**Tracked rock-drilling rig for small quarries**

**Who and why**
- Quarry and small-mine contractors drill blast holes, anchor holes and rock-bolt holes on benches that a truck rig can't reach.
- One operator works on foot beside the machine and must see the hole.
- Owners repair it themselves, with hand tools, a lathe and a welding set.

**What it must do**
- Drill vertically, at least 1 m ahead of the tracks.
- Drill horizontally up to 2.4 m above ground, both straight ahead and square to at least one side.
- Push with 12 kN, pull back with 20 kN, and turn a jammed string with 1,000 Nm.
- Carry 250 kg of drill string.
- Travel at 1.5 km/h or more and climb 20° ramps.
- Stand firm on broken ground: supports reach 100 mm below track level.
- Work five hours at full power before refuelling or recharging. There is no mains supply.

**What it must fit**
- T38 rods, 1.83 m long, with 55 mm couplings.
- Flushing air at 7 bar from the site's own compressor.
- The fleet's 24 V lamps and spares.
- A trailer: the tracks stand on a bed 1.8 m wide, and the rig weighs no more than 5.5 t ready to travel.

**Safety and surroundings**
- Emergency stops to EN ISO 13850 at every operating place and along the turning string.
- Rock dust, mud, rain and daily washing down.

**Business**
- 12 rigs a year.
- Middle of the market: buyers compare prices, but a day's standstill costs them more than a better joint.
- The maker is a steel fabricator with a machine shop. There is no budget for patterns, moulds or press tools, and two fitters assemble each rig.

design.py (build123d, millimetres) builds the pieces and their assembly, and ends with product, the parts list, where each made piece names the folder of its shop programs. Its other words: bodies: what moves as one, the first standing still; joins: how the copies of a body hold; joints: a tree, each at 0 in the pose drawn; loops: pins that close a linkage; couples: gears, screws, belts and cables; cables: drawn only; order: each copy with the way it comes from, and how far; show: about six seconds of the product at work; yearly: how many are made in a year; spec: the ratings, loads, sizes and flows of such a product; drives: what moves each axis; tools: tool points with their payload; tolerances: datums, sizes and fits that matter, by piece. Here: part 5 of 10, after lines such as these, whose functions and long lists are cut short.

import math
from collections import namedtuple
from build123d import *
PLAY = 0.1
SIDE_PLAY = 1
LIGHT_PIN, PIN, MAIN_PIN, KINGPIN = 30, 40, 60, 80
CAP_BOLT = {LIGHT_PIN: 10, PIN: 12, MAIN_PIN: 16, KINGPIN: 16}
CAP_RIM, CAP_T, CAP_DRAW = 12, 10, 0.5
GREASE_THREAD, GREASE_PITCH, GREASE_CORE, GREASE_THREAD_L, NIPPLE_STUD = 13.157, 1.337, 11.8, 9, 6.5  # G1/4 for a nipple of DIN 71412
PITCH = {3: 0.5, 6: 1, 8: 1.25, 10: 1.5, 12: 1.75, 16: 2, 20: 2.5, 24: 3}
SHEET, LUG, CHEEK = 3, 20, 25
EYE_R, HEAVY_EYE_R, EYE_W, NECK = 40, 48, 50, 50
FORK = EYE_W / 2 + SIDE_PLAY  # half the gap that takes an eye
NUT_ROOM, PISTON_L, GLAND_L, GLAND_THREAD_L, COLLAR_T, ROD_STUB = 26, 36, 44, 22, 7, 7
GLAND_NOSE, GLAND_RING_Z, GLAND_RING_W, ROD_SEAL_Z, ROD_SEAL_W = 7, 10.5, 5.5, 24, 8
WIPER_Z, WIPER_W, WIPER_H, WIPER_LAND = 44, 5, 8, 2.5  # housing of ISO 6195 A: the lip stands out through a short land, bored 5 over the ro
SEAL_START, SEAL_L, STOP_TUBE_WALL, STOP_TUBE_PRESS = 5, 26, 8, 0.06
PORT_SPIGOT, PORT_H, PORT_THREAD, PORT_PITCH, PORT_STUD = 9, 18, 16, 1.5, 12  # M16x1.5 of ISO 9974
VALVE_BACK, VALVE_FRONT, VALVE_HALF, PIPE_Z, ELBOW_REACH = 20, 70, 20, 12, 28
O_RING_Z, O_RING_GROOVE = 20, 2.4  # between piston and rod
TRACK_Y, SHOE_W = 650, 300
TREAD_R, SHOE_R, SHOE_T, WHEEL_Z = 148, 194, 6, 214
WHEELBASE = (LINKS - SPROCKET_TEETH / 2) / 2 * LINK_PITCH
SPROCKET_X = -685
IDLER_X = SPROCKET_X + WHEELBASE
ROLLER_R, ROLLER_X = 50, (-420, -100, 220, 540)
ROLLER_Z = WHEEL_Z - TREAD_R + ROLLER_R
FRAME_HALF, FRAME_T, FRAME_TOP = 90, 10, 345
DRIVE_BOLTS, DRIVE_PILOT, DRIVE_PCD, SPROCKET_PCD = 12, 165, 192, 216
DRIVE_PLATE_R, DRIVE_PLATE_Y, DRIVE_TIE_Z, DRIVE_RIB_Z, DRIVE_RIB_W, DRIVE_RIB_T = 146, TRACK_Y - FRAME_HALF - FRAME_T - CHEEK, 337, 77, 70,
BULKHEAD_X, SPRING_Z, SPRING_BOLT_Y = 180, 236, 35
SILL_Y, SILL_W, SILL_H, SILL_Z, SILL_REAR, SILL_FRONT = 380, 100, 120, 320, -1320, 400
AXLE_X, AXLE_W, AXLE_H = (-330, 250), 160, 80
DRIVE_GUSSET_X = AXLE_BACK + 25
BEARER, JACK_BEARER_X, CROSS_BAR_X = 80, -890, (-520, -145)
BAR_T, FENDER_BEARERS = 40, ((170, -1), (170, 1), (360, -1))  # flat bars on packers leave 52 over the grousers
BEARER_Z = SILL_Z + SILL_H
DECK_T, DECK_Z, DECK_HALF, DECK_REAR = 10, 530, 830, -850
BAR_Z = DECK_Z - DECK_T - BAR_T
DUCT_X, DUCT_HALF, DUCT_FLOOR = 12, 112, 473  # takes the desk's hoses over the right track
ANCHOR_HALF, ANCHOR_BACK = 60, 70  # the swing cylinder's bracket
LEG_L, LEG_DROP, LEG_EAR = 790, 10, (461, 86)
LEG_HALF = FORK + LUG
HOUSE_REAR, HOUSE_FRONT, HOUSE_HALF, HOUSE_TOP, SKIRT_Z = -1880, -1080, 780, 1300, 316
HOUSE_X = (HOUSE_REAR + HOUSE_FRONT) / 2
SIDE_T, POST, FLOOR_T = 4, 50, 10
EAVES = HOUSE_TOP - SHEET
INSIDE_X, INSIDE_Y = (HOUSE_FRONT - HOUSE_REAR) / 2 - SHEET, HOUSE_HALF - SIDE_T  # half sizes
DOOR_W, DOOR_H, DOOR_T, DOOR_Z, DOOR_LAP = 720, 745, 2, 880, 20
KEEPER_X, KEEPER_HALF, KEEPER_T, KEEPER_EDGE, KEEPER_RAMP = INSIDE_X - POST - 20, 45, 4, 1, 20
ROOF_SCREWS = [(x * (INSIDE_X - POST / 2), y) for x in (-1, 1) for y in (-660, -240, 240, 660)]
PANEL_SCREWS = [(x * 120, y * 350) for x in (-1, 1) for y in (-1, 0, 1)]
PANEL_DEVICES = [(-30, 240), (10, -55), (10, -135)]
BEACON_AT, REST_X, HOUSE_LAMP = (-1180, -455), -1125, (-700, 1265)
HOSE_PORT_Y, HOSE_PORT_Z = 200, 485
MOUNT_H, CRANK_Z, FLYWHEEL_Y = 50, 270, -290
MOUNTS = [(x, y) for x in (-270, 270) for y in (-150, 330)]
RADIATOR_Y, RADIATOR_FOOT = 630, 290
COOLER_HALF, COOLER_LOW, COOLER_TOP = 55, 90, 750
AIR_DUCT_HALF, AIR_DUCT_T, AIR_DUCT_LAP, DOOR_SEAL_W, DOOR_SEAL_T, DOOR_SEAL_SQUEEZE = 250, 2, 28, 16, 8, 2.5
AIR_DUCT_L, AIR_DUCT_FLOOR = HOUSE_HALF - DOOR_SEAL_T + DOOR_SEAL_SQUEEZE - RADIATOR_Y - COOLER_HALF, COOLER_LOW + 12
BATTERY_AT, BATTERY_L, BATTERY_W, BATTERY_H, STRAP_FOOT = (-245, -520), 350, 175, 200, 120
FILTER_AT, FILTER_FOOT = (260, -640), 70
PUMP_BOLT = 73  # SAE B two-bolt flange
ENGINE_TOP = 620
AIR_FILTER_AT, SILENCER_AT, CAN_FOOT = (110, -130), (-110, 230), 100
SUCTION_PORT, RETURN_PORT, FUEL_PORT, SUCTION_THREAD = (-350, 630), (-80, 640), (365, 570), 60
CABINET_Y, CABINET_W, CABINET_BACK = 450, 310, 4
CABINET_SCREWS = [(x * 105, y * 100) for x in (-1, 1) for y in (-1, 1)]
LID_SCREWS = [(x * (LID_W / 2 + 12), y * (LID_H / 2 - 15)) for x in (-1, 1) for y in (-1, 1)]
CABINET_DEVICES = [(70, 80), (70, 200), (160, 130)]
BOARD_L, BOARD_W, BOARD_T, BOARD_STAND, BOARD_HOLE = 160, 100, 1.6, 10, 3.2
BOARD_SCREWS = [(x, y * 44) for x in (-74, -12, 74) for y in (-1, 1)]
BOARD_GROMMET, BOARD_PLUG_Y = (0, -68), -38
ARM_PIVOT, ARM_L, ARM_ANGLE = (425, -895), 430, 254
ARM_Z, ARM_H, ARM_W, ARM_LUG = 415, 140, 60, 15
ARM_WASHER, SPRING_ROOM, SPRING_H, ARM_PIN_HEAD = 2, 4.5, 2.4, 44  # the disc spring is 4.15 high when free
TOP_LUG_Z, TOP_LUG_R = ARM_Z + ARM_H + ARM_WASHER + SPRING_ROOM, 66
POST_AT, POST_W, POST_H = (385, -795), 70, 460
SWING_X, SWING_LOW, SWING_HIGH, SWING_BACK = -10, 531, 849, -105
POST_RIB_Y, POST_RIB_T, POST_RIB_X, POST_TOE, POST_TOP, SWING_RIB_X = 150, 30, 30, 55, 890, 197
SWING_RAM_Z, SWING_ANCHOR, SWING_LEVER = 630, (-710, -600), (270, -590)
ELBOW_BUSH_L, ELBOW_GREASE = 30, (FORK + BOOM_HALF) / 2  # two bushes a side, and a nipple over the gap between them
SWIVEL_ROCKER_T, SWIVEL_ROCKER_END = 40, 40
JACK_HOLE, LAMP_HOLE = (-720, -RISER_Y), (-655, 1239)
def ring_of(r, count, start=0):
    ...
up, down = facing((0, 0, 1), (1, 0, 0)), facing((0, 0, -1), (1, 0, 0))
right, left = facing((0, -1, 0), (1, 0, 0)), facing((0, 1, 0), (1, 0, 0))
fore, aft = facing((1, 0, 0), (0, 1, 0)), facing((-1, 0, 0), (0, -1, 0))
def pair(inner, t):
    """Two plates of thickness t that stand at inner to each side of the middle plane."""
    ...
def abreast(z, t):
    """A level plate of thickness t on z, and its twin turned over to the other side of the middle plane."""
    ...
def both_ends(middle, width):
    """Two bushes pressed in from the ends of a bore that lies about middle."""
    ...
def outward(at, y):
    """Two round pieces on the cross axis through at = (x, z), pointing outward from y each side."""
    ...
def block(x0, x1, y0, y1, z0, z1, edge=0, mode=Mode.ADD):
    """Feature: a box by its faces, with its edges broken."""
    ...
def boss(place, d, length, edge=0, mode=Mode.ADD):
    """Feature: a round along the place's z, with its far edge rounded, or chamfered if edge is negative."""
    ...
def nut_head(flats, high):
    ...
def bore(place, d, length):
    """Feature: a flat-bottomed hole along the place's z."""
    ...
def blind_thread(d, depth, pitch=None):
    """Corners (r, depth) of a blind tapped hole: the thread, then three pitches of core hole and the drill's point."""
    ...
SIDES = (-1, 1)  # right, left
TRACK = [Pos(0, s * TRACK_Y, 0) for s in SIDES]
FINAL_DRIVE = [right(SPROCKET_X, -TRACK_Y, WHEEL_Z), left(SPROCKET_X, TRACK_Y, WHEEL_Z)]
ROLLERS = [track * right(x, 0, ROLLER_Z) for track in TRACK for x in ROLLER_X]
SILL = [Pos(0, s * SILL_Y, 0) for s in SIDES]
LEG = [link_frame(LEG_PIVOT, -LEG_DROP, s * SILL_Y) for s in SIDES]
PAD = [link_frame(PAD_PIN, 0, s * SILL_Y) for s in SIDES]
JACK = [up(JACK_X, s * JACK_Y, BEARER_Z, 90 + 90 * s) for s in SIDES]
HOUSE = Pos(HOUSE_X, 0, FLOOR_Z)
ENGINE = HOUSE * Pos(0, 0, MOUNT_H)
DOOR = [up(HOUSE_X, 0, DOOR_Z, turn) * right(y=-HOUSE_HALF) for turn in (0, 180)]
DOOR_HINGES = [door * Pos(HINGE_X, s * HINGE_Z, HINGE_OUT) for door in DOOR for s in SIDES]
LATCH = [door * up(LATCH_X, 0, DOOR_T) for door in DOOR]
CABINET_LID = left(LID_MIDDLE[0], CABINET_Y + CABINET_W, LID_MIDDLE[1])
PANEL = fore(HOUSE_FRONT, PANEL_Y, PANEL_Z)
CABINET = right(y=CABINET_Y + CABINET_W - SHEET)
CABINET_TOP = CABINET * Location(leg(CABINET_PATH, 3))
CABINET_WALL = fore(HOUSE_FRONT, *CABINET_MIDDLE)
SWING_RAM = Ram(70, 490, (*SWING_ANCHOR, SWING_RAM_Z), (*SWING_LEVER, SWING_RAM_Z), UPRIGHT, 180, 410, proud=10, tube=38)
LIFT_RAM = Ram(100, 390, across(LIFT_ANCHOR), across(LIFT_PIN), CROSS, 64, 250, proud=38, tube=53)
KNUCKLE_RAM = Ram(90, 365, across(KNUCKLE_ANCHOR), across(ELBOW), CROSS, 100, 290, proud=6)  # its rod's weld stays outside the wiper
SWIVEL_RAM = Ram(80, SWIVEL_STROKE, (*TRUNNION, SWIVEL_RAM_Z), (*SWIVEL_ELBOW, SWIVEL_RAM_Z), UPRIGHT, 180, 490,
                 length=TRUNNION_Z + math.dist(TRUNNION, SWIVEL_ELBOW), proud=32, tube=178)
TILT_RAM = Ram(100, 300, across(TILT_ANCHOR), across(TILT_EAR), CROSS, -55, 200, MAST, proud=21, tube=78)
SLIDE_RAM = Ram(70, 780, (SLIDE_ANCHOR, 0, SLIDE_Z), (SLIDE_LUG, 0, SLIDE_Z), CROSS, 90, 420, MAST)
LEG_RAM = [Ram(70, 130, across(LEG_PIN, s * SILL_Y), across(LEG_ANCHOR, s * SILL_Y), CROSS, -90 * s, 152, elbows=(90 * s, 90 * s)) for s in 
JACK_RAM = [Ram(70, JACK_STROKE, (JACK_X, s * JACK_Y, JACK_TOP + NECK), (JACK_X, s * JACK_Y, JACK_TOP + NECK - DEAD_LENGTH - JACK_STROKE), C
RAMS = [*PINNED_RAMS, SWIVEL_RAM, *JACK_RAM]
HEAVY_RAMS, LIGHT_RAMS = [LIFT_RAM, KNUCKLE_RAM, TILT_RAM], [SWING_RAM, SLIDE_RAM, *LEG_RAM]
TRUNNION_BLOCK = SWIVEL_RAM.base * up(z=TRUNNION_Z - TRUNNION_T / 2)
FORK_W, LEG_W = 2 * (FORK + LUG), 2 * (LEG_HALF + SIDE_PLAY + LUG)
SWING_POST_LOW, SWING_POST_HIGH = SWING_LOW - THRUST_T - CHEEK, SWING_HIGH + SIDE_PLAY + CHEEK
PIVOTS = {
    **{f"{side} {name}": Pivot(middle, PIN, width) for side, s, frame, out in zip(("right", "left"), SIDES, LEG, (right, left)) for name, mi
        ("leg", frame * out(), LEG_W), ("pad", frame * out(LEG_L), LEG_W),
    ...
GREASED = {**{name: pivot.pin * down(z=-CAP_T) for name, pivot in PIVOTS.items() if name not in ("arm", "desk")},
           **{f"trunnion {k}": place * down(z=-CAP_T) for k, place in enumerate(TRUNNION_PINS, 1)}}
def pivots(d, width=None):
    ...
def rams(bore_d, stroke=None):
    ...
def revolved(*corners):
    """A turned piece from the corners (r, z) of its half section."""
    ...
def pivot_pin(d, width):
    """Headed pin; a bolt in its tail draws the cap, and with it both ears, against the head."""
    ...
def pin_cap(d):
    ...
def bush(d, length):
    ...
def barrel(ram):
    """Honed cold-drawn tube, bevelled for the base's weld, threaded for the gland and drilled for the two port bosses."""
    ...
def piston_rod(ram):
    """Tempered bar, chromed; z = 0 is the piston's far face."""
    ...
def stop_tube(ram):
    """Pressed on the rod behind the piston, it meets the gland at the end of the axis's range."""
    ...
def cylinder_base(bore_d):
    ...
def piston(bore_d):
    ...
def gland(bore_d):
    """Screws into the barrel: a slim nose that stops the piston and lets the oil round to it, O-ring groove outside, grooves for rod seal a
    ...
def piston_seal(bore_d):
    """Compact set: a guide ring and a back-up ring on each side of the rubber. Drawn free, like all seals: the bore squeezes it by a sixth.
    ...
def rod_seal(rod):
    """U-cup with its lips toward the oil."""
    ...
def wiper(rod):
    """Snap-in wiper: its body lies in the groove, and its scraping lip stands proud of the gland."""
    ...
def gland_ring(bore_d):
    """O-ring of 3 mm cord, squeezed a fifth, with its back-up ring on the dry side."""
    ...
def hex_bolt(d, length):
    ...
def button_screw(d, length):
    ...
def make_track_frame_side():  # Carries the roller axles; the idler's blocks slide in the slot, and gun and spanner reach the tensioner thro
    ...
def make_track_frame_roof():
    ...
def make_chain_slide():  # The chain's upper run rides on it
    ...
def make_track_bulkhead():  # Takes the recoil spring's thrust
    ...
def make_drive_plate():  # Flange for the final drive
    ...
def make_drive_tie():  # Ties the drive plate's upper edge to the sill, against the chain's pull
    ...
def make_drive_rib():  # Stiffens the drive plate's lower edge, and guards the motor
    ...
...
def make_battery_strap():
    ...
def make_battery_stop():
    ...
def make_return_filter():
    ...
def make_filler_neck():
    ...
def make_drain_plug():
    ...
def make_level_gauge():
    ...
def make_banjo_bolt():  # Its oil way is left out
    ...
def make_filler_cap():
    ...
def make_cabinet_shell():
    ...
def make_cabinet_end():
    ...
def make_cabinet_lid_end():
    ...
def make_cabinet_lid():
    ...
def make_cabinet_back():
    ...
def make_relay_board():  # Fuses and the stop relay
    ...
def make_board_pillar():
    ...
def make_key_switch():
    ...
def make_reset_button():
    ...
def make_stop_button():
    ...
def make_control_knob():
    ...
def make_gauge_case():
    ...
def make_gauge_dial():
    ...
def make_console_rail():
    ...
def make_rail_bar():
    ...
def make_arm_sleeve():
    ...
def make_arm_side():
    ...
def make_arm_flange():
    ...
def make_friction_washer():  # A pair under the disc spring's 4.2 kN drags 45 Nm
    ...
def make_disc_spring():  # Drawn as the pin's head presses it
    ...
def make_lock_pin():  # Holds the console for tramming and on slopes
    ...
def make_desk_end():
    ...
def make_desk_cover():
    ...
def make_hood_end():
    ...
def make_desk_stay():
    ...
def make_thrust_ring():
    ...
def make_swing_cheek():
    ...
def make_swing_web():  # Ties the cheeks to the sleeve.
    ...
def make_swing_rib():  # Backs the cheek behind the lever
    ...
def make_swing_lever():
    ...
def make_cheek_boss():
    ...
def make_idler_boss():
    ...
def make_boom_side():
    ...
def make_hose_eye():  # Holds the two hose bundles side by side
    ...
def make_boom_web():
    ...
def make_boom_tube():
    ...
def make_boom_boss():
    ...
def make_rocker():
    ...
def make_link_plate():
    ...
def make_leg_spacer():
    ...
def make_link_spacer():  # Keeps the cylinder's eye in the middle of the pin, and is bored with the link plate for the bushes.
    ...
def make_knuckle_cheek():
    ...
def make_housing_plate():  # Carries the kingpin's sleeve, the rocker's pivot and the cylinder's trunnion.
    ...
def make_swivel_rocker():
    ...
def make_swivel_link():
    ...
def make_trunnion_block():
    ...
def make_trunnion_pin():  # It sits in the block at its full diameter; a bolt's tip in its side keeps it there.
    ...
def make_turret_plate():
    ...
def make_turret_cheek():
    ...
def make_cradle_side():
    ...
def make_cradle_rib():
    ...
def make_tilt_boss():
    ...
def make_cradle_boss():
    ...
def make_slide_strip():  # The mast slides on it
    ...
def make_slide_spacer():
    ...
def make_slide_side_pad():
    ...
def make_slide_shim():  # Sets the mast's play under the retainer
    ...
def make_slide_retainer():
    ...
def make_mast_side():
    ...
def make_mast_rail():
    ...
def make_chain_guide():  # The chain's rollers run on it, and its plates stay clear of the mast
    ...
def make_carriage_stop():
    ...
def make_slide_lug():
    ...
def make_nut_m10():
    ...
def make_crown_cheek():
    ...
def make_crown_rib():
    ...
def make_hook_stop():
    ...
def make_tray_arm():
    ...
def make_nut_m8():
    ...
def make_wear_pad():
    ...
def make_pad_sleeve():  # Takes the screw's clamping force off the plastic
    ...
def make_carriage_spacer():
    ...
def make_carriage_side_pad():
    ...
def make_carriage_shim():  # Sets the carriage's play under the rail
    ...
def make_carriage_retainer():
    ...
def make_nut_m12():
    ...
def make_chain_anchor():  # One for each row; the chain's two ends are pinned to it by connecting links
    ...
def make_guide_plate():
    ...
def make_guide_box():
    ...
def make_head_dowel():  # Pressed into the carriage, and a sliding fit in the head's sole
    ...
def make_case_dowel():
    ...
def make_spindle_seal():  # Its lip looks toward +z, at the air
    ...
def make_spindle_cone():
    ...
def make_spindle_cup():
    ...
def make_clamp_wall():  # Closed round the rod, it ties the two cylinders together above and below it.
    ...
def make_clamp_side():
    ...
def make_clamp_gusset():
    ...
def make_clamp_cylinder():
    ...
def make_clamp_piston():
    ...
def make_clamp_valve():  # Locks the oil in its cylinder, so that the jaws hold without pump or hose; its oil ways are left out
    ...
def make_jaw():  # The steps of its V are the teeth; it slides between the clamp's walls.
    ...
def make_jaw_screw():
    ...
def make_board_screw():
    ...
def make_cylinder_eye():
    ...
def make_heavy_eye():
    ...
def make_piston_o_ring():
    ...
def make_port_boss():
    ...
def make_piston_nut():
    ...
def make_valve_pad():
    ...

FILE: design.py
def make_load_valve():
    with BuildPart() as part:
        block(-VALVE_HALF, VALVE_HALF, -VALVE_BACK, VALVE_FRONT, 0, 34, 3)
        for place in (fore(VALVE_HALF, 40, 17), aft(-VALVE_HALF, 40, 17)):
            boss(place, 22, 16, -1)
        boss(up(z=34), 24, 8)
        boss(down(), PORT_THREAD, PORT_STUD)
    return part.part


def make_port_elbow():
    with BuildPart() as part:
        boss(up(), 24, 26, -2)
        boss(left(z=PIPE_Z), 18, ELBOW_REACH)
        boss(down(), PORT_THREAD, PORT_STUD)
        bore(up(z=-PORT_STUD), 6, PORT_STUD + PIPE_Z + 3)
        bore(left(z=PIPE_Z), 5, ELBOW_REACH)
    return part.part


def make_barrel_70x490():
    return barrel(SWING_RAM)


def make_rod_40x490():
    return piston_rod(SWING_RAM)


def make_barrel_100x390():
    return barrel(LIFT_RAM)


def make_rod_56x390():
    return piston_rod(LIFT_RAM)


def make_barrel_90x365():
    return barrel(KNUCKLE_RAM)


def make_rod_50x365():
    return piston_rod(KNUCKLE_RAM)


def make_barrel_80x660():
    return barrel(SWIVEL_RAM)


def make_rod_40x660():
    return piston_rod(SWIVEL_RAM)


def make_barrel_100x300():
    return barrel(TILT_RAM)


def make_rod_56x300():
    return piston_rod(TILT_RAM)


def make_barrel_70x780():
    return barrel(SLIDE_RAM)


def make_rod_40x780():
    return piston_rod(SLIDE_RAM)


def make_barrel_70x130():
    return barrel(LEG_RAM[0])


def make_rod_40x130():
    return piston_rod(LEG_RAM[0])


def make_barrel_70x380():
    return barrel(JACK_RAM[0])


def make_rod_40x380():
    return piston_rod(JACK_RAM[0])


def make_cylinder_base_70():
    return cylinder_base(70)


def make_piston_70():
    return piston(70)


def make_piston_seal_70():
    return piston_seal(70)


def make_gland_70():
    return gland(70)


def make_gland_ring_70():
    return gland_ring(70)


def make_rod_seal_40():
    return rod_seal(40)


def make_wiper_40():
    return wiper(40)


def make_cylinder_base_80():
    return cylinder_base(80)


def make_piston_80():
    return piston(80)


def make_piston_seal_80():
    return piston_seal(80)


def make_gland_80():
    return gland(80)


def make_gland_ring_80():
    return gland_ring(80)


def make_swing_stop_tube():
    return stop_tube(SWING_RAM)


def make_lift_stop_tube():
    return stop_tube(LIFT_RAM)


def make_swivel_stop_tube():
    return stop_tube(SWIVEL_RAM)


def make_tilt_stop_tube():
    return stop_tube(TILT_RAM)


def make_cylinder_base_90():
    return cylinder_base(90)


def make_piston_90():
    return piston(90)


def make_piston_seal_90():
    return piston_seal(90)


def make_gland_90():
    return gland(90)


def make_gland_ring_90():
    return gland_ring(90)


def make_rod_seal_50():
    return rod_seal(50)


def make_wiper_50():
    return wiper(50)


def make_cylinder_base_100():
    return cylinder_base(100)


def make_piston_100():
    return piston(100)


def make_piston_seal_100():
    return piston_seal(100)


def make_gland_100():
    return gland(100)


def make_gland_ring_100():
    return gland_ring(100)


def make_rod_seal_56():
    return rod_seal(56)


def make_wiper_56():
    return wiper(56)


# ---------------------------------------------------------------- pins and bushes
def make_bush_40x50():
    return bush(PIN, 50)


def make_bush_60x50():
    return bush(MAIN_PIN, 50)


def make_pin_30x84():
    return pivot_pin(LIGHT_PIN, 84)


def make_pin_30x174():  # Its head slides in the upper lug and presses the disc spring, until its tail meets the cap.
    r, head, length, shoulder = (LIGHT_PIN - PLAY) / 2, (ARM_PIN_HEAD - PLAY) / 2, PIVOTS["arm"].width, ARM_LUG - SPRING_H
    thread = [(x, length - z) for x, z in blind_thread(CAP_BOLT[LIGHT_PIN], 2 * CAP_BOLT[LIGHT_PIN])]
    return revolved((0, -CAP_T), (head, -CAP_T, -2), (head, shoulder, -0.5), (r, shoulder), (r, length, -1), *thread)


def make_pin_cap_30():
    return pin_cap(LIGHT_PIN)


def make_pin_40x92():
    return pivot_pin(PIN, 92)


def make_pin_40x134():
    return pivot_pin(PIN, 134)


def make_pin_40x174():
    return pivot_pin(PIN, 174)


def make_pin_40x210():
    return pivot_pin(PIN, 210)


def make_pin_40x242():
    return pivot_pin(PIN, 242)


def make_pin_40x284():
    return pivot_pin(PIN, 284)


def make_pin_40x300():
    return pivot_pin(PIN, 300)


def make_pin_cap_40():
    return pin_cap(PIN)


def make_pin_60x190():
    return pivot_pin(MAIN_PIN, 190)


def make_pin_60x242():
    return pivot_pin(MAIN_PIN, 242)


def make_pin_60x284():
    return pivot_pin(MAIN_PIN, 284)


def make_pin_cap_60():
    return pin_cap(MAIN_PIN)


def make_pin_80x300():
    return pivot_pin(KINGPIN, 300)


def make_pin_80x375():
    return pivot_pin(KINGPIN, 375)


def make_pin_cap_80():
    return pin_cap(KINGPIN)


def make_bush_40x20():
    return bush(PIN, 20)


def make_bush_80x80():
    return bush(KINGPIN, 80)


def make_bush_30x30():
    return bush(LIGHT_PIN, 30)


def make_bush_60x60():
    return bush(MAIN_PIN, 60)


def make_bush_60x20():
    return bush(MAIN_PIN, 20)


def make_bush_60x30():
    return bush(MAIN_PIN, ELBOW_BUSH_L)


def make_bush_40x40():  # Its grease hole lies under the rocker's nipple
    with BuildPart() as part:
        add(bush(PIN, SWIVEL_ROCKER_T))
        bore(fore(z=SWIVEL_ROCKER_T / 2), 6, PIN)
    return part.part


# ---------------------------------------------------------------- screws
def make_bolt_m10x25():
    return hex_bolt(10, 25)


def make_bolt_m12x30():
    return hex_bolt(12, 30)


def make_bolt_m16x35():
    return hex_bolt(16, 35)


def make_bolt_m16x50():
    return hex_bolt(16, 50)


def make_grease_nipple():
    with BuildPart() as part:
        boss(down(), GREASE_THREAD, NIPPLE_STUD)
        add(nut_head(14, 4))
        add(revolved((0, 0), (2.9, 0), (2.9, 6), (3.25, 7), (2.5, 10.5), (0, 10.5)))
    return part.part


def make_bolt_m6x12():
    return hex_bolt(6, 12)


def make_bolt_m12x50():
    return hex_bolt(12, 50)


def make_bolt_m12x40():
    return hex_bolt(12, 40)


def make_bolt_m16x30():
    return hex_bolt(16, 30)


def make_button_screw_m6x12():
    return button_screw(6, 12)


def make_bolt_m12x35():
    return hex_bolt(12, 35)


def make_bolt_m8x16():
    return hex_bolt(8, 16)


def make_bolt_m10x20():
    return hex_bolt(10, 20)


def make_bolt_m8x12():
    return hex_bolt(8, 12)


def make_bolt_m12x45():
    return hex_bolt(12, 45)


def make_bolt_m8x25():
    return hex_bolt(8, 25)


def make_bolt_m12x25():
    return hex_bolt(12, 25)


def make_bolt_m12x180():
    return hex_bolt(12, 180)


def make_bolt_m10x40():
    return hex_bolt(10, 40)


def make_bolt_m10x30():
    return hex_bolt(10, 30)


def make_bolt_m10x110():
    return hex_bolt(10, 110)


def make_bolt_m12x70():
    return hex_bolt(12, 70)


def make_bolt_m12x16():
    return hex_bolt(12, 16)


# ---------------------------------------------------------------- words for the product's description
GREY, LIGHT_GREY, RED, BLACK = "#6b6e70 paint", "#9a9ea3 paint", "#c4161f paint", "#1d1e20 paint"
STEEL, WORLD = "structural steel S355", Location()


def point(place, x=0, y=0, z=0):
    return [round(c, 3) for c in (place * Pos(x, y, z)).position]


def way(place, axis):
    """The direction of one of a place's axes: "+z", "-x" and so on."""
    tip = place * Pos(*[(-1 if axis[0] == "-" else 1) * (name == axis[1]) for name in "xyz"])
    return [round(c, 6) for c in tip.position - place.position]


def copies(text):
    """Names from a list such as "Deck-1, Sill-1..2"."""
    names = []
    for item in text.split(", "):
        first, _, last = item.partition("..")
        piece, _, number = first.rpartition("-")
        names += [f"{piece}-{k}" for k in range(int(number), int(last) + 1)] if last else [item]
    return names


def threads(places, d, length, pitch=None, male=False):
    return [{"male": male, "d": d, "pitch": pitch or PITCH[d], "from": point(place), "to": point(place, z=length)} for place in places]


def made(folder, material, finish, **more):
    return {"folder": folder, "material": material, "finish": finish, **more}


def bought(name, material, finish, grams, **more):
    return {"bought": name, "material": material, "finish": finish, "grams": grams, **more}


def joined(kind, copy, others):
    return [[copy, other, kind] for other in copies(others)]


def put(what, *moves, **more):
    """A step of the order; each move, from the piece's place outward, is a place, one of its axes and a travel."""
    moves = [(way(place, axis), travel) for place, axis, travel in zip(moves[::3], moves[1::3], moves[2::3])]
    if len(moves) == 1:
        more.update({"from": moves[0][0], "travel": moves[0][1]})
    elif moves:
        more["path"] = [[c * travel for c in direction] for direction, travel in moves]
    return {"put": copies(what), **more}


def group(name, *steps):
    return {"group": name, "steps": list(steps)}


def joint(kind, name, on, moves, place, axis="+z", **more):
    return {"name": name, "type": kind, "on": on, "moves": moves, "at": point(place), "axis": way(place, axis), **more}


def hinge(name, on, moves, place, axis="+z", **more):
    return joint("hinge", name, on, moves, place, axis, **more)


def ram_joints(name, ram, on, barrel_at=None):
    """The barrel swings on its pin or trunnion, and the rod slides between the base and the gland."""
    return [hinge(f"{name} barrel", on, f"{name} barrel", barrel_at or ram.base, "+y"),
            joint("slide", f"{name} rod", f"{name} barrel", f"{name} rod", ram.piston, range=[-ram.out, ram.travel - ram.out])]


def loop(first, second, pivot):
    return {"between": [first, second], "at": point(PIVOTS[pivot].middle), "axis": way(PIVOTS[pivot].middle, "+z")}


def drive(name, fixed, moving, rated, speed, **more):
    """Rated is what the relief valve's pressure gives; load valves and brakes hold a quarter more."""
    return {"joint": name, "by": [fixed, moving], "rated": round(rated), "peak": round(1.25 * rated), "speed": speed, **more}


if __name__ == "__main__":
    track_frame_side = make_track_frame_side()
    track_frame_roof = make_track_frame_roof()
    chain_slide = make_chain_slide()
    track_bulkhead = make_track_bulkhead()
    spindle_seal = make_spindle_seal()
    bolt_m10x110 = make_bolt_m10x110()
    bolt_m10x30 = make_bolt_m10x30()
    clamp_valve = make_clamp_valve()
    tensioner_valve = make_tensioner_valve()
    drive_gusset = make_drive_gusset()
    drive_rib = make_drive_rib()
    drive_tie = make_drive_tie()
    bush_40x40 = make_bush_40x40()
    bush_60x30 = make_bush_60x30()
    drive_plate = make_drive_plate()
    track_chain = make_track_chain()
    final_drive_motor = make_final_drive_motor()
    final_drive_hub = make_final_drive_hub()
    track_sprocket = make_track_sprocket()
    idler_wheel = make_idler_wheel()
    idler_yoke = make_idler_yoke()
    roller_axle = make_roller_axle()
    roller_shell = make_roller_shell()
    sill_piece = make_sill()
    axle_beam = make_axle_beam()
    cross_bar = make_cross_bar()
    bearer_packer = make_bearer_packer()
    anchor_gusset = make_anchor_gusset()
    leg_tube = make_leg_tube()
    drain_plug = make_drain_plug()
    level_gauge = make_level_gauge()
    banjo_bolt = make_banjo_bolt()
    disc_spring = make_disc_spring()
    lock_pin = make_lock_pin()
    slide_side_pad = make_slide_side_pad()
    carriage_side_pad = make_carriage_side_pad()
    chain_guide = make_chain_guide()
    chain_anchor = make_chain_anchor()
    head_dowel = make_head_dowel()
    grease_nipple = make_grease_nipple()
    bolt_m16x50 = make_bolt_m16x50()
    fender_bearer = make_fender_bearer()
    deck_edge = make_deck_edge()
    sill_end = make_sill_end()
    leg_bracket = make_leg_bracket()
    jack_shelf = make_jack_shelf()
    post_lug = make_post_lug()
    post_rib = make_post_rib()
    anchor_lug = make_anchor_lug()
    leg_side = make_leg_side()
    leg_web = make_leg_web()
    pad_sole = make_pad_sole()
    pad_ear = make_pad_ear()
    jack_flange = make_jack_flange()
    jack_foot = make_jack_foot()
    house_side = make_house_side()
    house_post = make_house_post()
    roof_rail = make_roof_rail()
    rivet_nut = make_rivet_nut()
    hinge_leaf = make_hinge_leaf()
    hinge_strap = make_hinge_strap()
    latch_housing = make_latch_housing()
    latch_handle = make_latch_handle()
    latch_cam = make_latch_cam()
    latch_keeper = make_latch_keeper()
    panel_nut = make_panel_nut()
    hose_grommet = make_hose_grommet()
    engine_mount = make_engine_mount()
    battery_stop = make_battery_stop()
    filler_neck = make_filler_neck()
    filler_cap = make_filler_cap()
    board_pillar = make_board_pillar()
    stop_button = make_stop_button()
    control_knob = make_control_knob()
    gauge_case = make_gauge_case()
    gauge_dial = make_gauge_dial()
    console_rail = make_console_rail()
    rail_bar = make_rail_bar()
    arm_sleeve = make_arm_sleeve()
    arm_side = make_arm_side()
    arm_flange = make_arm_flange()
    friction_washer = make_friction_washer()
    desk_end = make_desk_end()
    desk_cover = make_desk_cover()
    hood_end = make_hood_end()
    desk_stay = make_desk_stay()
    thrust_ring = make_thrust_ring()
    swing_cheek = make_swing_cheek()
    swing_web = make_swing_web()
    swing_rib = make_swing_rib()
    swing_lever = make_swing_lever()
    cheek_boss = make_cheek_boss()
    idler_boss = make_idler_boss()
    boom_side = make_boom_side()
    hose_eye = make_hose_eye()
    boom_web = make_boom_web()
    boom_tube = make_boom_tube()
    boom_boss = make_boom_boss()
    rocker_piece = make_rocker()
    link_plate = make_link_plate()
    leg_spacer = make_leg_spacer()
    link_spacer = make_link_spacer()
    knuckle_cheek = make_knuckle_cheek()
    housing_plate = make_housing_plate()
    swivel_rocker = make_swivel_rocker()
    swivel_link = make_swivel_link()
    trunnion_pin = make_trunnion_pin()
    turret_plate = make_turret_plate()
    turret_cheek = make_turret_cheek()
    cradle_side = make_cradle_side()
    cradle_rib = make_cradle_rib()
    tilt_boss = make_tilt_boss()
    cradle_boss = make_cradle_boss()
    slide_strip = make_slide_strip()
    slide_spacer = make_slide_spacer()
    slide_shim = make_slide_shim()
    slide_retainer = make_slide_retainer()
    mast_side = make_mast_side()
    mast_rail = make_mast_rail()
    carriage_stop = make_carriage_stop()
    slide_lug = make_slide_lug()
    nut_m10 = make_nut_m10()
    crown_cheek = make_crown_cheek()
    crown_rib = make_crown_rib()
    hook_stop = make_hook_stop()
    tray_arm = make_tray_arm()
    air_duct = make_air_duct()
    nut_m8 = make_nut_m8()
    wear_pad = make_wear_pad()
    pad_sleeve = make_pad_sleeve()
    carriage_spacer = make_carriage_spacer()
    carriage_shim = make_carriage_shim()
    carriage_retainer = make_carriage_retainer()
    nut_m12 = make_nut_m12()
    guide_plate = make_guide_plate()
    guide_box = make_guide_box()
    case_dowel = make_case_dowel()
    spindle_cone = make_spindle_cone()
    spindle_cup = make_spindle_cup()
    clamp_wall = make_clamp_wall()
    clamp_side = make_clamp_side()
    clamp_gusset = make_clamp_gusset()
    clamp_cylinder = make_clamp_cylinder()
    clamp_piston = make_clamp_piston()
    jaw = make_jaw()
    jaw_screw = make_jaw_screw()
    board_screw = make_board_screw()
    cylinder_eye = make_cylinder_eye()
    heavy_eye = make_heavy_eye()
    piston_o_ring = make_piston_o_ring()
    port_boss = make_port_boss()
    piston_nut = make_piston_nut()
    valve_pad = make_valve_pad()
    load_valve = make_load_valve()
    port_elbow = make_port_elbow()
    barrel_70x130 = make_barrel_70x130()
    rod_40x130 = make_rod_40x130()
    barrel_70x380 = make_barrel_70x380()
    rod_40x380 = make_rod_40x380()
    cylinder_base_70 = make_cylinder_base_70()
    piston_70 = make_piston_70()
    piston_seal_70 = make_piston_seal_70()
    gland_70 = make_gland_70()
    gland_ring_70 = make_gland_ring_70()
    rod_seal_40 = make_rod_seal_40()
    wiper_40 = make_wiper_40()
    cylinder_base_100 = make_cylinder_base_100()
    piston_100 = make_piston_100()
    piston_seal_100 = make_piston_seal_100()
    gland_100 = make_gland_100()
    gland_ring_100 = make_gland_ring_100()
    rod_seal_56 = make_rod_seal_56()
    wiper_56 = make_wiper_56()
    bush_40x50 = make_bush_40x50()
    bush_60x50 = make_bush_60x50()
    pin_30x84 = make_pin_30x84()
    pin_30x174 = make_pin_30x174()
    pin_cap_30 = make_pin_cap_30()
    pin_40x92 = make_pin_40x92()
    pin_40x134 = make_pin_40x134()
    pin_40x242 = make_pin_40x242()
    pin_cap_40 = make_pin_cap_40()
    pin_60x190 = make_pin_60x190()
    pin_60x242 = make_pin_60x242()
    pin_60x284 = make_pin_60x284()
    pin_cap_60 = make_pin_cap_60()
    pin_cap_80 = make_pin_cap_80()
    bush_40x20 = make_bush_40x20()
    bush_80x80 = make_bush_80x80()
    bush_30x30 = make_bush_30x30()
    bush_60x60 = make_bush_60x60()
    bush_60x20 = make_bush_60x20()
    bolt_m10x25 = make_bolt_m10x25()
    bolt_m12x30 = make_bolt_m12x30()
    bolt_m16x35 = make_bolt_m16x35()
    bolt_m6x12 = make_bolt_m6x12()
    bolt_m12x50 = make_bolt_m12x50()
    bolt_m12x40 = make_bolt_m12x40()
    bolt_m16x30 = make_bolt_m16x30()
    button_screw_m6x12 = make_button_screw_m6x12()
    bolt_m12x35 = make_bolt_m12x35()
    bolt_m8x16 = make_bolt_m8x16()
    bolt_m10x20 = make_bolt_m10x20()
    bolt_m8x12 = make_bolt_m8x12()
    bolt_m12x45 = make_bolt_m12x45()
    bolt_m8x25 = make_bolt_m8x25()
    bolt_m12x25 = make_bolt_m12x25()
    bolt_m12x180 = make_bolt_m12x180()
    bolt_m10x40 = make_bolt_m10x40()
    bolt_m12x70 = make_bolt_m12x70()
    bolt_m12x16 = make_bolt_m12x16()
    assembly = Compound(children=[
        # Cylinders
        SWING_RAM.barrel * make_barrel_70x490(),  # Barrel 70x490-1
        SWING_RAM.piston * make_rod_40x490(),  # Rod 40x490-1
        LIFT_RAM.barrel * make_barrel_100x390(),  # Barrel 100x390-1
        LIFT_RAM.piston * make_rod_56x390(),  # Rod 56x390-1
        KNUCKLE_RAM.barrel * make_barrel_90x365(),  # Barrel 90x365-1
        KNUCKLE_RAM.piston * make_rod_50x365(),  # Rod 50x365-1
        SWIVEL_RAM.barrel * make_barrel_80x660(),  # Barrel 80x660-1
        SWIVEL_RAM.piston * make_rod_40x660(),  # Rod 40x660-1
        TILT_RAM.barrel * make_barrel_100x300(),  # Barrel 100x300-1
        TILT_RAM.piston * make_rod_56x300(),  # Rod 56x300-1
        SLIDE_RAM.barrel * make_barrel_70x780(),  # Barrel 70x780-1
        SLIDE_RAM.piston * make_rod_40x780(),  # Rod 40x780-1
        *[ram.barrel * barrel_70x130 for ram in LEG_RAM],  # Barrel 70x130
        *[ram.piston * rod_40x130 for ram in LEG_RAM],  # Rod 40x130
        *[ram.barrel * barrel_70x380 for ram in JACK_RAM],  # Barrel 70x380
        *[ram.piston * rod_40x380 for ram in JACK_RAM],  # Rod 40x380
        *[ram.base * cylinder_base_70 for ram in rams(70)],  # Cylinder base 70
        *[ram.piston * piston_70 for ram in rams(70)],  # Piston 70
        *[ram.piston * up(z=SEAL_START) * piston_seal_70 for ram in rams(70)],  # Piston seal 70
        *[ram.gland * gland_70 for ram in rams(70)],  # Gland 70
        *[ram.gland * up(z=GLAND_RING_Z + 0.5) * gland_ring_70 for ram in rams(70)],  # Gland ring 70
        *[ram.gland * up(z=ROD_SEAL_Z + 0.5) * rod_seal_40 for ram in RAMS if ram.rod == 40],  # Rod seal 40
        *[ram.gland * up(z=WIPER_Z) * wiper_40 for ram in RAMS if ram.rod == 40],  # Wiper 40
        SWIVEL_RAM.base * make_cylinder_base_80(),  # Cylinder base 80-1
        SWIVEL_RAM.piston * make_piston_80(),  # Piston 80-1
        SWIVEL_RAM.piston * up(z=SEAL_START) * make_piston_seal_80(),  # Piston seal 80-1
        SWIVEL_RAM.gland * make_gland_80(),  # Gland 80-1
        SWIVEL_RAM.gland * up(z=GLAND_RING_Z + 0.5) * make_gland_ring_80(),  # Gland ring 80-1
        *[ram.base * make_cylinder_base_90() for ram in rams(90)],  # Cylinder base 90
        *[ram.piston * make_piston_90() for ram in rams(90)],  # Piston 90
        *[ram.piston * up(z=SEAL_START) * make_piston_seal_90() for ram in rams(90)],  # Piston seal 90
        *[ram.gland * make_gland_90() for ram in rams(90)],  # Gland 90
        *[ram.gland * up(z=GLAND_RING_Z + 0.5) * make_gland_ring_90() for ram in rams(90)],  # Gland ring 90
        *[ram.gland * up(z=ROD_SEAL_Z + 0.5) * make_rod_seal_50() for ram in rams(90)],  # Rod seal 50
        *[ram.gland * up(z=WIPER_Z) * make_wiper_50() for ram in rams(90)],  # Wiper 50
        *[ram.base * cylinder_base_100 for ram in rams(100)],  # Cylinder base 100
        *[ram.piston * piston_100 for ram in rams(100)],  # Piston 100
        *[ram.piston * up(z=SEAL_START) * piston_seal_100 for ram in rams(100)],  # Piston seal 100
        *[ram.gland * gland_100 for ram in rams(100)],  # Gland 100
        *[ram.gland * up(z=GLAND_RING_Z + 0.5) * gland_ring_100 for ram in rams(100)],  # Gland ring 100
        *[ram.gland * up(z=ROD_SEAL_Z + 0.5) * rod_seal_56 for ram in rams(100)],  # Rod seal 56
        *[ram.gland * up(z=WIPER_Z) * wiper_56 for ram in rams(100)],  # Wiper 56
        *[ram.base * right(y=EYE_W / 2) * cylinder_eye for ram in LIGHT_RAMS],  # Cylinder eye
        *[ram.tip * left(y=-EYE_W / 2) * cylinder_eye for ram in (*LIGHT_RAMS, SWIVEL_RAM)],  # Cylinder eye
        *[ram.base * right(y=EYE_W / 2) * bush_40x50 for ram in LIGHT_RAMS],  # Bush 40x50
        *[ram.tip * left(y=-EYE_W / 2) * bush_40x50 for ram in (*LIGHT_RAMS, SWIVEL_RAM)],  # Bush 40x50
        *[ram.base * right(y=EYE_W / 2) * heavy_eye for ram in HEAVY_RAMS],  # Heavy eye
        *[ram.tip * left(y=-EYE_W / 2) * heavy_eye for ram in HEAVY_RAMS],  # Heavy eye
        *[ram.base * right(y=EYE_W / 2) * bush_60x50 for ram in HEAVY_RAMS],  # Bush 60x50
        *[ram.tip * left(y=-EYE_W / 2) * bush_60x50 for ram in HEAVY_RAMS],  # Bush 60x50
        *[ram.piston * up(z=O_RING_Z + 0.5) * piston_o_ring for ram in RAMS],  # Piston O-ring
        *[ram.piston * down() * piston_nut for ram in RAMS],  # Piston nut
        SWING_RAM.piston * up(z=PISTON_L) * make_swing_stop_tube(),  # Swing stop tube-1
        LIFT_RAM.piston * up(z=PISTON_L) * make_lift_stop_tube(),  # Lift stop tube-1
        SWIVEL_RAM.piston * up(z=PISTON_L) * make_swivel_stop_tube(),  # Swivel stop tube-1
        TILT_RAM.piston * up(z=PISTON_L) * make_tilt_stop_tube(),  # Tilt stop tube-1
        *[port * port_boss for ram in RAMS for port in ram.ports],  # Port boss
        *[ram.pad * valve_pad for ram in RAMS],  # Valve pad
        *[ram.valve * load_valve for ram in RAMS],  # Load valve
        *[elbow * port_elbow for ram in RAMS for elbow in ram.elbows],  # Port elbow
        TRUNNION_BLOCK * make_trunnion_block(),  # Trunnion block-1
        *[jack * up(z=LUG) * jack_flange for jack in JACK],  # Jack flange
        *[ram.tip * up(z=-NECK) * jack_foot for ram in JACK_RAM],  # Jack foot
        # Pivots
        *[pivot.pin * pin_30x84 for pivot in pivots(LIGHT_PIN, 84)],  # Pin 30x84
        *[pivot.pin * pin_30x174 for pivot in pivots(LIGHT_PIN, 174)],  # Pin 30x174
        *[pivot.cap * pin_cap_30 for pivot in pivots(LIGHT_PIN)],  # Pin cap 30
        *[pivot.bolt * bolt_m10x25 for pivot in pivots(LIGHT_PIN)],  # Bolt M10x25
        *[pivot.pin * pin_40x92 for pivot in pivots(PIN, 92)],  # Pin 40x92
        *[pivot.pin * pin_40x134 for pivot in pivots(PIN, 134)],  # Pin 40x134
        PIVOTS["swivel elbow"].pin * make_pin_40x174(),  # Pin 40x174-1
        *[pivot.pin * make_pin_40x210() for pivot in pivots(PIN, 210)],  # Pin 40x210
        *[pivot.pin * pin_40x242 for pivot in pivots(PIN, 242)],  # Pin 40x242
        *[pivot.pin * make_pin_40x284() for pivot in pivots(PIN, 284)],  # Pin 40x284
        *[pivot.pin * make_pin_40x300() for pivot in pivots(PIN, 300)],  # Pin 40x300
        *[pivot.cap * pin_cap_40 for pivot in pivots(PIN)],  # Pin cap 40
        *[pivot.bolt * bolt_m12x30 for pivot in pivots(PIN)],  # Bolt M12x30
        *[pivot.pin * pin_60x190 for pivot in pivots(MAIN_PIN, 190)],  # Pin 60x190
        *[pivot.pin * pin_60x242 for pivot in pivots(MAIN_PIN, 242)],  # Pin 60x242
        *[pivot.pin * pin_60x284 for pivot in pivots(MAIN_PIN, 284)],  # Pin 60x284
        *[pivot.cap * pin_cap_60 for pivot in pivots(MAIN_PIN)],  # Pin cap 60
        *[pivot.bolt * bolt_m16x35 for pivot in pivots(MAIN_PIN)],  # Bolt M16x35
        *[pivot.pin * make_pin_80x300() for pivot in pivots(KINGPIN, 300)],  # Pin 80x300
        *[pivot.pin * make_pin_80x375() for pivot in pivots(KINGPIN, 375)],  # Pin 80x375
        *[pivot.cap * pin_cap_80 for pivot in pivots(KINGPIN)],  # Pin cap 80
        *[pivot.bolt * bolt_m16x35 for pivot in pivots(KINGPIN)],  # Bolt M16x35
        *[place * grease_nipple for place in GREASED.values()],  # Grease nipple
        # Crawler and chassis
        *[left(x, FRAME_HALF + FRAME_T - TRACK_Y, SILL_Z - AXLE_H / 2, 90) * axle_beam for x in AXLE_X],  # Axle beam
        *[track * fore(-430) * track_frame_roof for track in TRACK],  # Track frame roof
        *[track * place * track_frame_side for track in TRACK for place in pair(FRAME_HALF, FRAME_T)],  # Track frame side
        *[track * fore(BULKHEAD_X) * track_bulkhead for track in TRACK],  # Track bulkhead
        *[track * up(z=FRAME_TOP) * chain_slide for track in TRACK],  # Chain slide
        *[Pos(SPROCKET_X, 0, WHEEL_Z) * place * drive_plate for place in pair(DRIVE_PLATE_Y, CHEEK)],  # Drive plate
        *[place * drive_tie for place in abreast(DRIVE_TIE_Z, DRIVE_RIB_T)],  # Drive tie
        *[place * drive_rib for place in abreast(DRIVE_RIB_Z, DRIVE_RIB_T)],  # Drive rib
        *[place * drive_gusset for place in (fore(DRIVE_GUSSET_X), aft(DRIVE_GUSSET_X + DRIVE_RIB_T))],  # Drive gusset
        *[sill * fore(SILL_REAR, 0, SILL_Z + SILL_H / 2) * sill_piece for sill in SILL],  # Sill
        *[sill * fore(SILL_FRONT) * sill_end for sill in SILL],  # Sill end
        *[sill * place * leg_bracket for sill in SILL for place in pair(LEG_HALF + SIDE_PLAY, LUG)],  # Leg bracket
        left(SILL_FRONT + 56, LEG_W / 2 - SILL_Y, 335) * make_cross_tube(),  # Cross tube-1
        left(JACK_BEARER_X, 30 - DECK_HALF, BEARER_Z + BEARER / 2) * make_deck_bearer(),  # Deck bearer-1
        *[left(x, s * SILL_Y - SILL_W / 2, (BEARER_Z + BAR_Z) / 2) * bearer_packer for x, s in (*[(x, s) for x in CROSS_BAR_X for s in SIDES], *FENDER_BEARERS)],  # Bearer packer
        *[left(x, 30 - DECK_HALF, BAR_Z + BAR_T / 2) * cross_bar for x in CROSS_BAR_X],  # Cross bar
        *[outward((x, BAR_Z + BAR_T / 2), SILL_Y - SILL_W / 2)[s > 0] * fender_bearer for x, s in FENDER_BEARERS],  # Fender bearer
        right(DUCT_X, -SILL_Y) * make_hose_duct(),  # Hose duct-1
        fore(SWING_BACK) * make_post_back(),  # Post back-1
        up(z=SILL_Z) * make_post_sole(),  # Post sole-1
        *[up(SWING_X, 0, z) * post_lug for z in (SWING_POST_LOW, SWING_POST_HIGH - CHEEK)],  # Post lug
        *[place * post_rib for place in pair(POST_RIB_Y, POST_RIB_T)],  # Post rib
        *[place * jack_shelf for place in JACK],  # Jack shelf
        up(z=DECK_Z - DECK_T) * make_deck(),  # Deck-1
        *[place * deck_edge for place in pair(DECK_HALF - 6, 6)],  # Deck edge
        fore(SWING_ANCHOR[0] - ANCHOR_BACK - LUG, SWING_ANCHOR[1]) * make_anchor_web(),  # Anchor web-1

        *[up(*SWING_ANCHOR, SWING_RAM_Z + z) * anchor_lug for z in (-FORK - LUG, FORK)],  # Anchor lug
        *[Pos(0, SWING_ANCHOR[1]) * place * anchor_gusset for place in pair(ANCHOR_HALF, LUG)],  # Anchor gusset
        right(y=-DECK_HALF) * make_arm_web(),  # Arm web-1
        up(*ARM_PIVOT, ARM_Z - ARM_WASHER - ARM_LUG) * make_arm_lug(),  # Arm lug-1
        up(z=TOP_LUG_Z) * make_post_foot(),  # Post foot-1
        up(*POST_AT, TOP_LUG_Z + ARM_LUG) * make_console_post(),  # Console post-1
        up(*POST_AT, TOP_LUG_Z + ARM_LUG + POST_H, -20) * make_post_cap(),  # Post cap-1
        # Engine house
        HOUSE * up(z=-FLOOR_T) * make_house_floor(),  # House floor-1
        *[HOUSE * up(x * (INSIDE_X - POST / 2), y * (INSIDE_Y - POST / 2)) * house_post for x in SIDES for y in SIDES],  # House post
        *[right(HOUSE_X + x * (INSIDE_X - POST / 2), INSIDE_Y - POST, EAVES - POST / 2) * roof_rail for x in SIDES],  # Roof rail
        *[door * down(z=KEEPER_T - 18) * latch_keeper for door in DOOR],  # Latch keeper
        *[HOUSE * Pos(*BATTERY_AT) * place * battery_stop for place in pair(BATTERY_L / 2 + 0.5, 10)],  # Battery stop
        right(y=INSIDE_Y) * make_house_belly(),  # House belly-1
        fore(HOUSE_FRONT - SHEET) * make_house_front(),  # House front-1
        fore(HOUSE_REAR) * make_house_rear(),  # House rear-1
        *[place * house_side for place in pair(INSIDE_Y, SIDE_T)],  # House side
        # Doors
        DOOR[0] * make_door(),  # Door-1
        DOOR[1] * make_cooler_door(),  # Cooler door-1
        *[place * hinge_leaf for place in DOOR_HINGES],  # Hinge leaf
        *[place * hinge_strap for place in DOOR_HINGES],  # Hinge strap
        *[place * latch_housing for place in LATCH],  # Latch housing
        *[place * latch_handle for place in LATCH],  # Latch handle
        *[latch * down(z=-DOOR_T) * panel_nut for latch in LATCH],  # Panel nut
        *[latch * up(z=-24.1) * latch_cam for latch in LATCH],  # Latch cam
        *[latch * down(z=-24.1) * bolt_m6x12 for latch in LATCH],  # Bolt M6x12
        # Running gear
        *[place * final_drive_motor for place in FINAL_DRIVE],  # Final drive motor
        *[place * final_drive_hub for place in FINAL_DRIVE],  # Final drive hub
        *[place * track_sprocket for place in FINAL_DRIVE],  # Track sprocket
        *[drive * up(x, y, 15) * bolt_m12x50 for drive in FINAL_DRIVE for x, y in ring_of(SPROCKET_PCD / 2, DRIVE_BOLTS)],  # Bolt M12x50
        *[drive * down(x, y, -FRAME_HALF - FRAME_T - CHEEK) * bolt_m12x40 for drive in FINAL_DRIVE for x, y in ring_of(DRIVE_PCD / 2, DRIVE_BOLTS)],  # Bolt M12x40
        *[track * up(IDLER_X, 0, WHEEL_Z) * idler_yoke for track in TRACK],  # Idler yoke
        *[track * right(IDLER_X, 0, WHEEL_Z) * idler_wheel for track in TRACK],  # Idler wheel
        *[track * aft(BULKHEAD_X, s * SPRING_BOLT_Y, SPRING_Z) * bolt_m12x40 for track in TRACK for s in SIDES],  # Bolt M12x40
        *[place * roller_axle for place in ROLLERS],  # Roller axle
        *[place * roller_shell for place in ROLLERS],  # Roller shell
        *[track * place * bolt_m16x30 for track in TRACK for x in ROLLER_X for place in outward((x, ROLLER_Z), FRAME_HALF + FRAME_T)],  # Bolt M16x30
        # Legs
        *[frame * up(60, 0, -42) * leg_web for frame in LEG],  # Leg web
        *[frame * left(x, -FORK) * leg_tube for frame in LEG for x in (0, LEG_L)],  # Leg tube
        *[frame * place * leg_side for frame in LEG for place in pair(FORK, LUG)],  # Leg side
        *[place * bush_40x20 for frame in LEG for x in (0, LEG_L) for place in both_ends(frame * right(x), FORK_W)],  # Bush 40x20
        *[pad * right(y=115) * pad_sole for pad in PAD],  # Pad sole
        *[pad * place * pad_ear for pad in PAD for place in pair(LEG_HALF + SIDE_PLAY, LUG)],  # Pad ear
        *[place * leg_spacer for side in ("right", "left") for place in both_ends(PIVOTS[f"{side} leg anchor"].middle, FORK_W + 1.5)],  # Leg spacer
        *[track * right(SPROCKET_X + WHEELBASE / 2, 0, WHEEL_Z) * track_chain for track in TRACK],  # Track chain
        # Control cabinet
        *[PANEL * up(x, y) * rivet_nut for x, y in PANEL_SCREWS],  # Rivet nut
        fore(HOUSE_FRONT, *HOUSE_LAMP) * rivet_nut,  # Rivet nut-7
        *[up(HOUSE_X + x, y, EAVES) * rivet_nut for x, y in ROOF_SCREWS],  # Rivet nut
        fore(HOUSE_FRONT - SHEET, *LAMP_HOLE) * make_wire_grommet(),  # Wire grommet-1
        CABINET_WALL * up(*BOARD_GROMMET, -SHEET) * make_loom_grommet(),  # Loom grommet-1
        fore(HOUSE_FRONT - SHEET, *FUEL_PORT) * make_port_grommet(),  # Port grommet-1
        *[fore(HOUSE_FRONT - SHEET, s * HOSE_PORT_Y, HOSE_PORT_Z) * hose_grommet for s in SIDES],  # Hose grommet
        *[fore(HOUSE_FRONT - SHEET, *at) * hose_grommet for at in (SUCTION_PORT, RETURN_PORT)],  # Hose grommet
        *[CABINET_WALL * up(x, y) * board_pillar for x, y in BOARD_SCREWS],  # Board pillar
        CABINET_WALL * up(z=BOARD_STAND) * make_relay_board(),  # Relay board-1
        *[CABINET_WALL * up(x, y, BOARD_STAND + BOARD_T) * board_screw for x, y in BOARD_SCREWS],  # Board screw
        CABINET * make_cabinet_shell(),  # Cabinet shell-1
        right(y=CABINET_Y + SHEET) * make_cabinet_end(),  # Cabinet end-1
        right(y=CABINET_Y + CABINET_W) * make_cabinet_lid_end(),  # Cabinet lid end-1
        CABINET_WALL * make_cabinet_back(),  # Cabinet back-1
        *[CABINET_WALL * down(x, y) * rivet_nut for x, y in CABINET_SCREWS],  # Rivet nut
        *[CABINET_LID * up(x, y) * rivet_nut for x, y in LID_SCREWS],  # Rivet nut
        CABINET_TOP * up(*CABINET_DEVICES[0]) * make_key_switch(),  # Key switch-1
        CABINET_TOP * up(*CABINET_DEVICES[1]) * make_reset_button(),  # Reset button-1
        CABINET_TOP * up(*CABINET_DEVICES[2]) * stop_button,  # Stop button-1
        *[CABINET_TOP * down(x, y, -SHEET) * panel_nut for x, y in CABINET_DEVICES],  # Panel nut
        *[CABINET_WALL * down(x, y, -SHEET) * button_screw_m6x12 for x, y in CABINET_SCREWS],  # Button screw M6x12
        CABINET_LID * make_cabinet_lid(),  # Cabinet lid-1
        *[CABINET_LID * up(x, y, DOOR_T) * button_screw_m6x12 for x, y in LID_SCREWS],  # Button screw M6x12
        # Power unit
        *[HOUSE * up(x, y) * engine_mount for x, y in MOUNTS],  # Engine mount
        ENGINE * make_engine(),  # Engine-1
        ENGINE * right(0, FLYWHEEL_Y, CRANK_Z) * make_pump_stack(),  # Pump stack-1
        *[ENGINE * right(s * PUMP_BOLT, FLYWHEEL_Y - 14, CRANK_Z) * bolt_m12x35 for s in SIDES],  # Bolt M12x35
        *[ENGINE * up(x, y, 14) * bolt_m12x30 for x, y in MOUNTS],  # Bolt M12x30
        ENGINE * up(*AIR_FILTER_AT, ENGINE_TOP) * make_air_filter(),  # Air filter-1
        ENGINE * up(*SILENCER_AT, ENGINE_TOP) * make_silencer(),  # Silencer-1
        *[ENGINE * up(x + s * CAN_FOOT, y, ENGINE_TOP + 5) * bolt_m8x16 for x, y in (AIR_FILTER_AT, SILENCER_AT) for s in SIDES],  # Bolt M8x16
        HOUSE * up(0, RADIATOR_Y) * make_cooler(),  # Cooler-1
        *[HOUSE * up(0, RADIATOR_Y + COOLER_HALF + AIR_DUCT_L / 2, 0, turn) * right(y=AIR_DUCT_L / 2) * air_duct for turn in (0, 180)],  # Air duct
        HOUSE * up(0, RADIATOR_Y, COOLER_TOP) * make_air_duct_top(),  # Air duct top-1
        DOOR[1] * up(z=-DOOR_SEAL_T) * make_door_seal(),  # Door seal-1
        *[HOUSE * up(s * RADIATOR_FOOT, RADIATOR_Y, 8) * bolt_m10x20 for s in SIDES],  # Bolt M10x20
        HOUSE * up(*BATTERY_AT) * make_battery(),  # Battery-1
        HOUSE * up(BATTERY_AT[0], BATTERY_AT[1] - 135, BATTERY_H) * make_battery_fuse(),  # Battery fuse-1
        HOUSE * right(BATTERY_AT[0], BATTERY_AT[1] + 20) * make_battery_strap(),  # Battery strap-1
        *[HOUSE * up(BATTERY_AT[0] + s * STRAP_FOOT, BATTERY_AT[1], SHEET) * bolt_m8x12 for s in SIDES],  # Bolt M8x12
        HOUSE * up(*FILTER_AT) * make_return_filter(),  # Return filter-1
        *[HOUSE * up(FILTER_AT[0] + s * FILTER_FOOT, FILTER_AT[1], 8) * bolt_m10x20 for s in SIDES],  # Bolt M10x20
        up(HOUSE_X, 0, EAVES) * make_roof(),  # Roof-1
        fore(REST_X, 0, HOUSE_TOP) * make_mast_rest(),  # Mast rest-1
        up(*BEACON_AT, HOUSE_TOP) * make_beacon_base(),  # Beacon base-1
        up(*BEACON_AT, HOUSE_TOP) * make_beacon_lens(),  # Beacon lens-1
        down(*BEACON_AT, EAVES) * panel_nut,  # Panel nut-6
        *[up(HOUSE_X + x, y, HOUSE_TOP) * button_screw_m6x12 for x, y in ROOF_SCREWS],  # Button screw M6x12
        PANEL * make_front_panel(),  # Front panel-1
        PANEL * up(*PANEL_DEVICES[0], DOOR_T) * make_engine_monitor(),  # Engine monitor-1
        PANEL * up(*PANEL_DEVICES[1], DOOR_T) * make_master_switch(),  # Master switch-1
        PANEL * up(*PANEL_DEVICES[2], DOOR_T) * make_circuit_breaker(),  # Circuit breaker-1
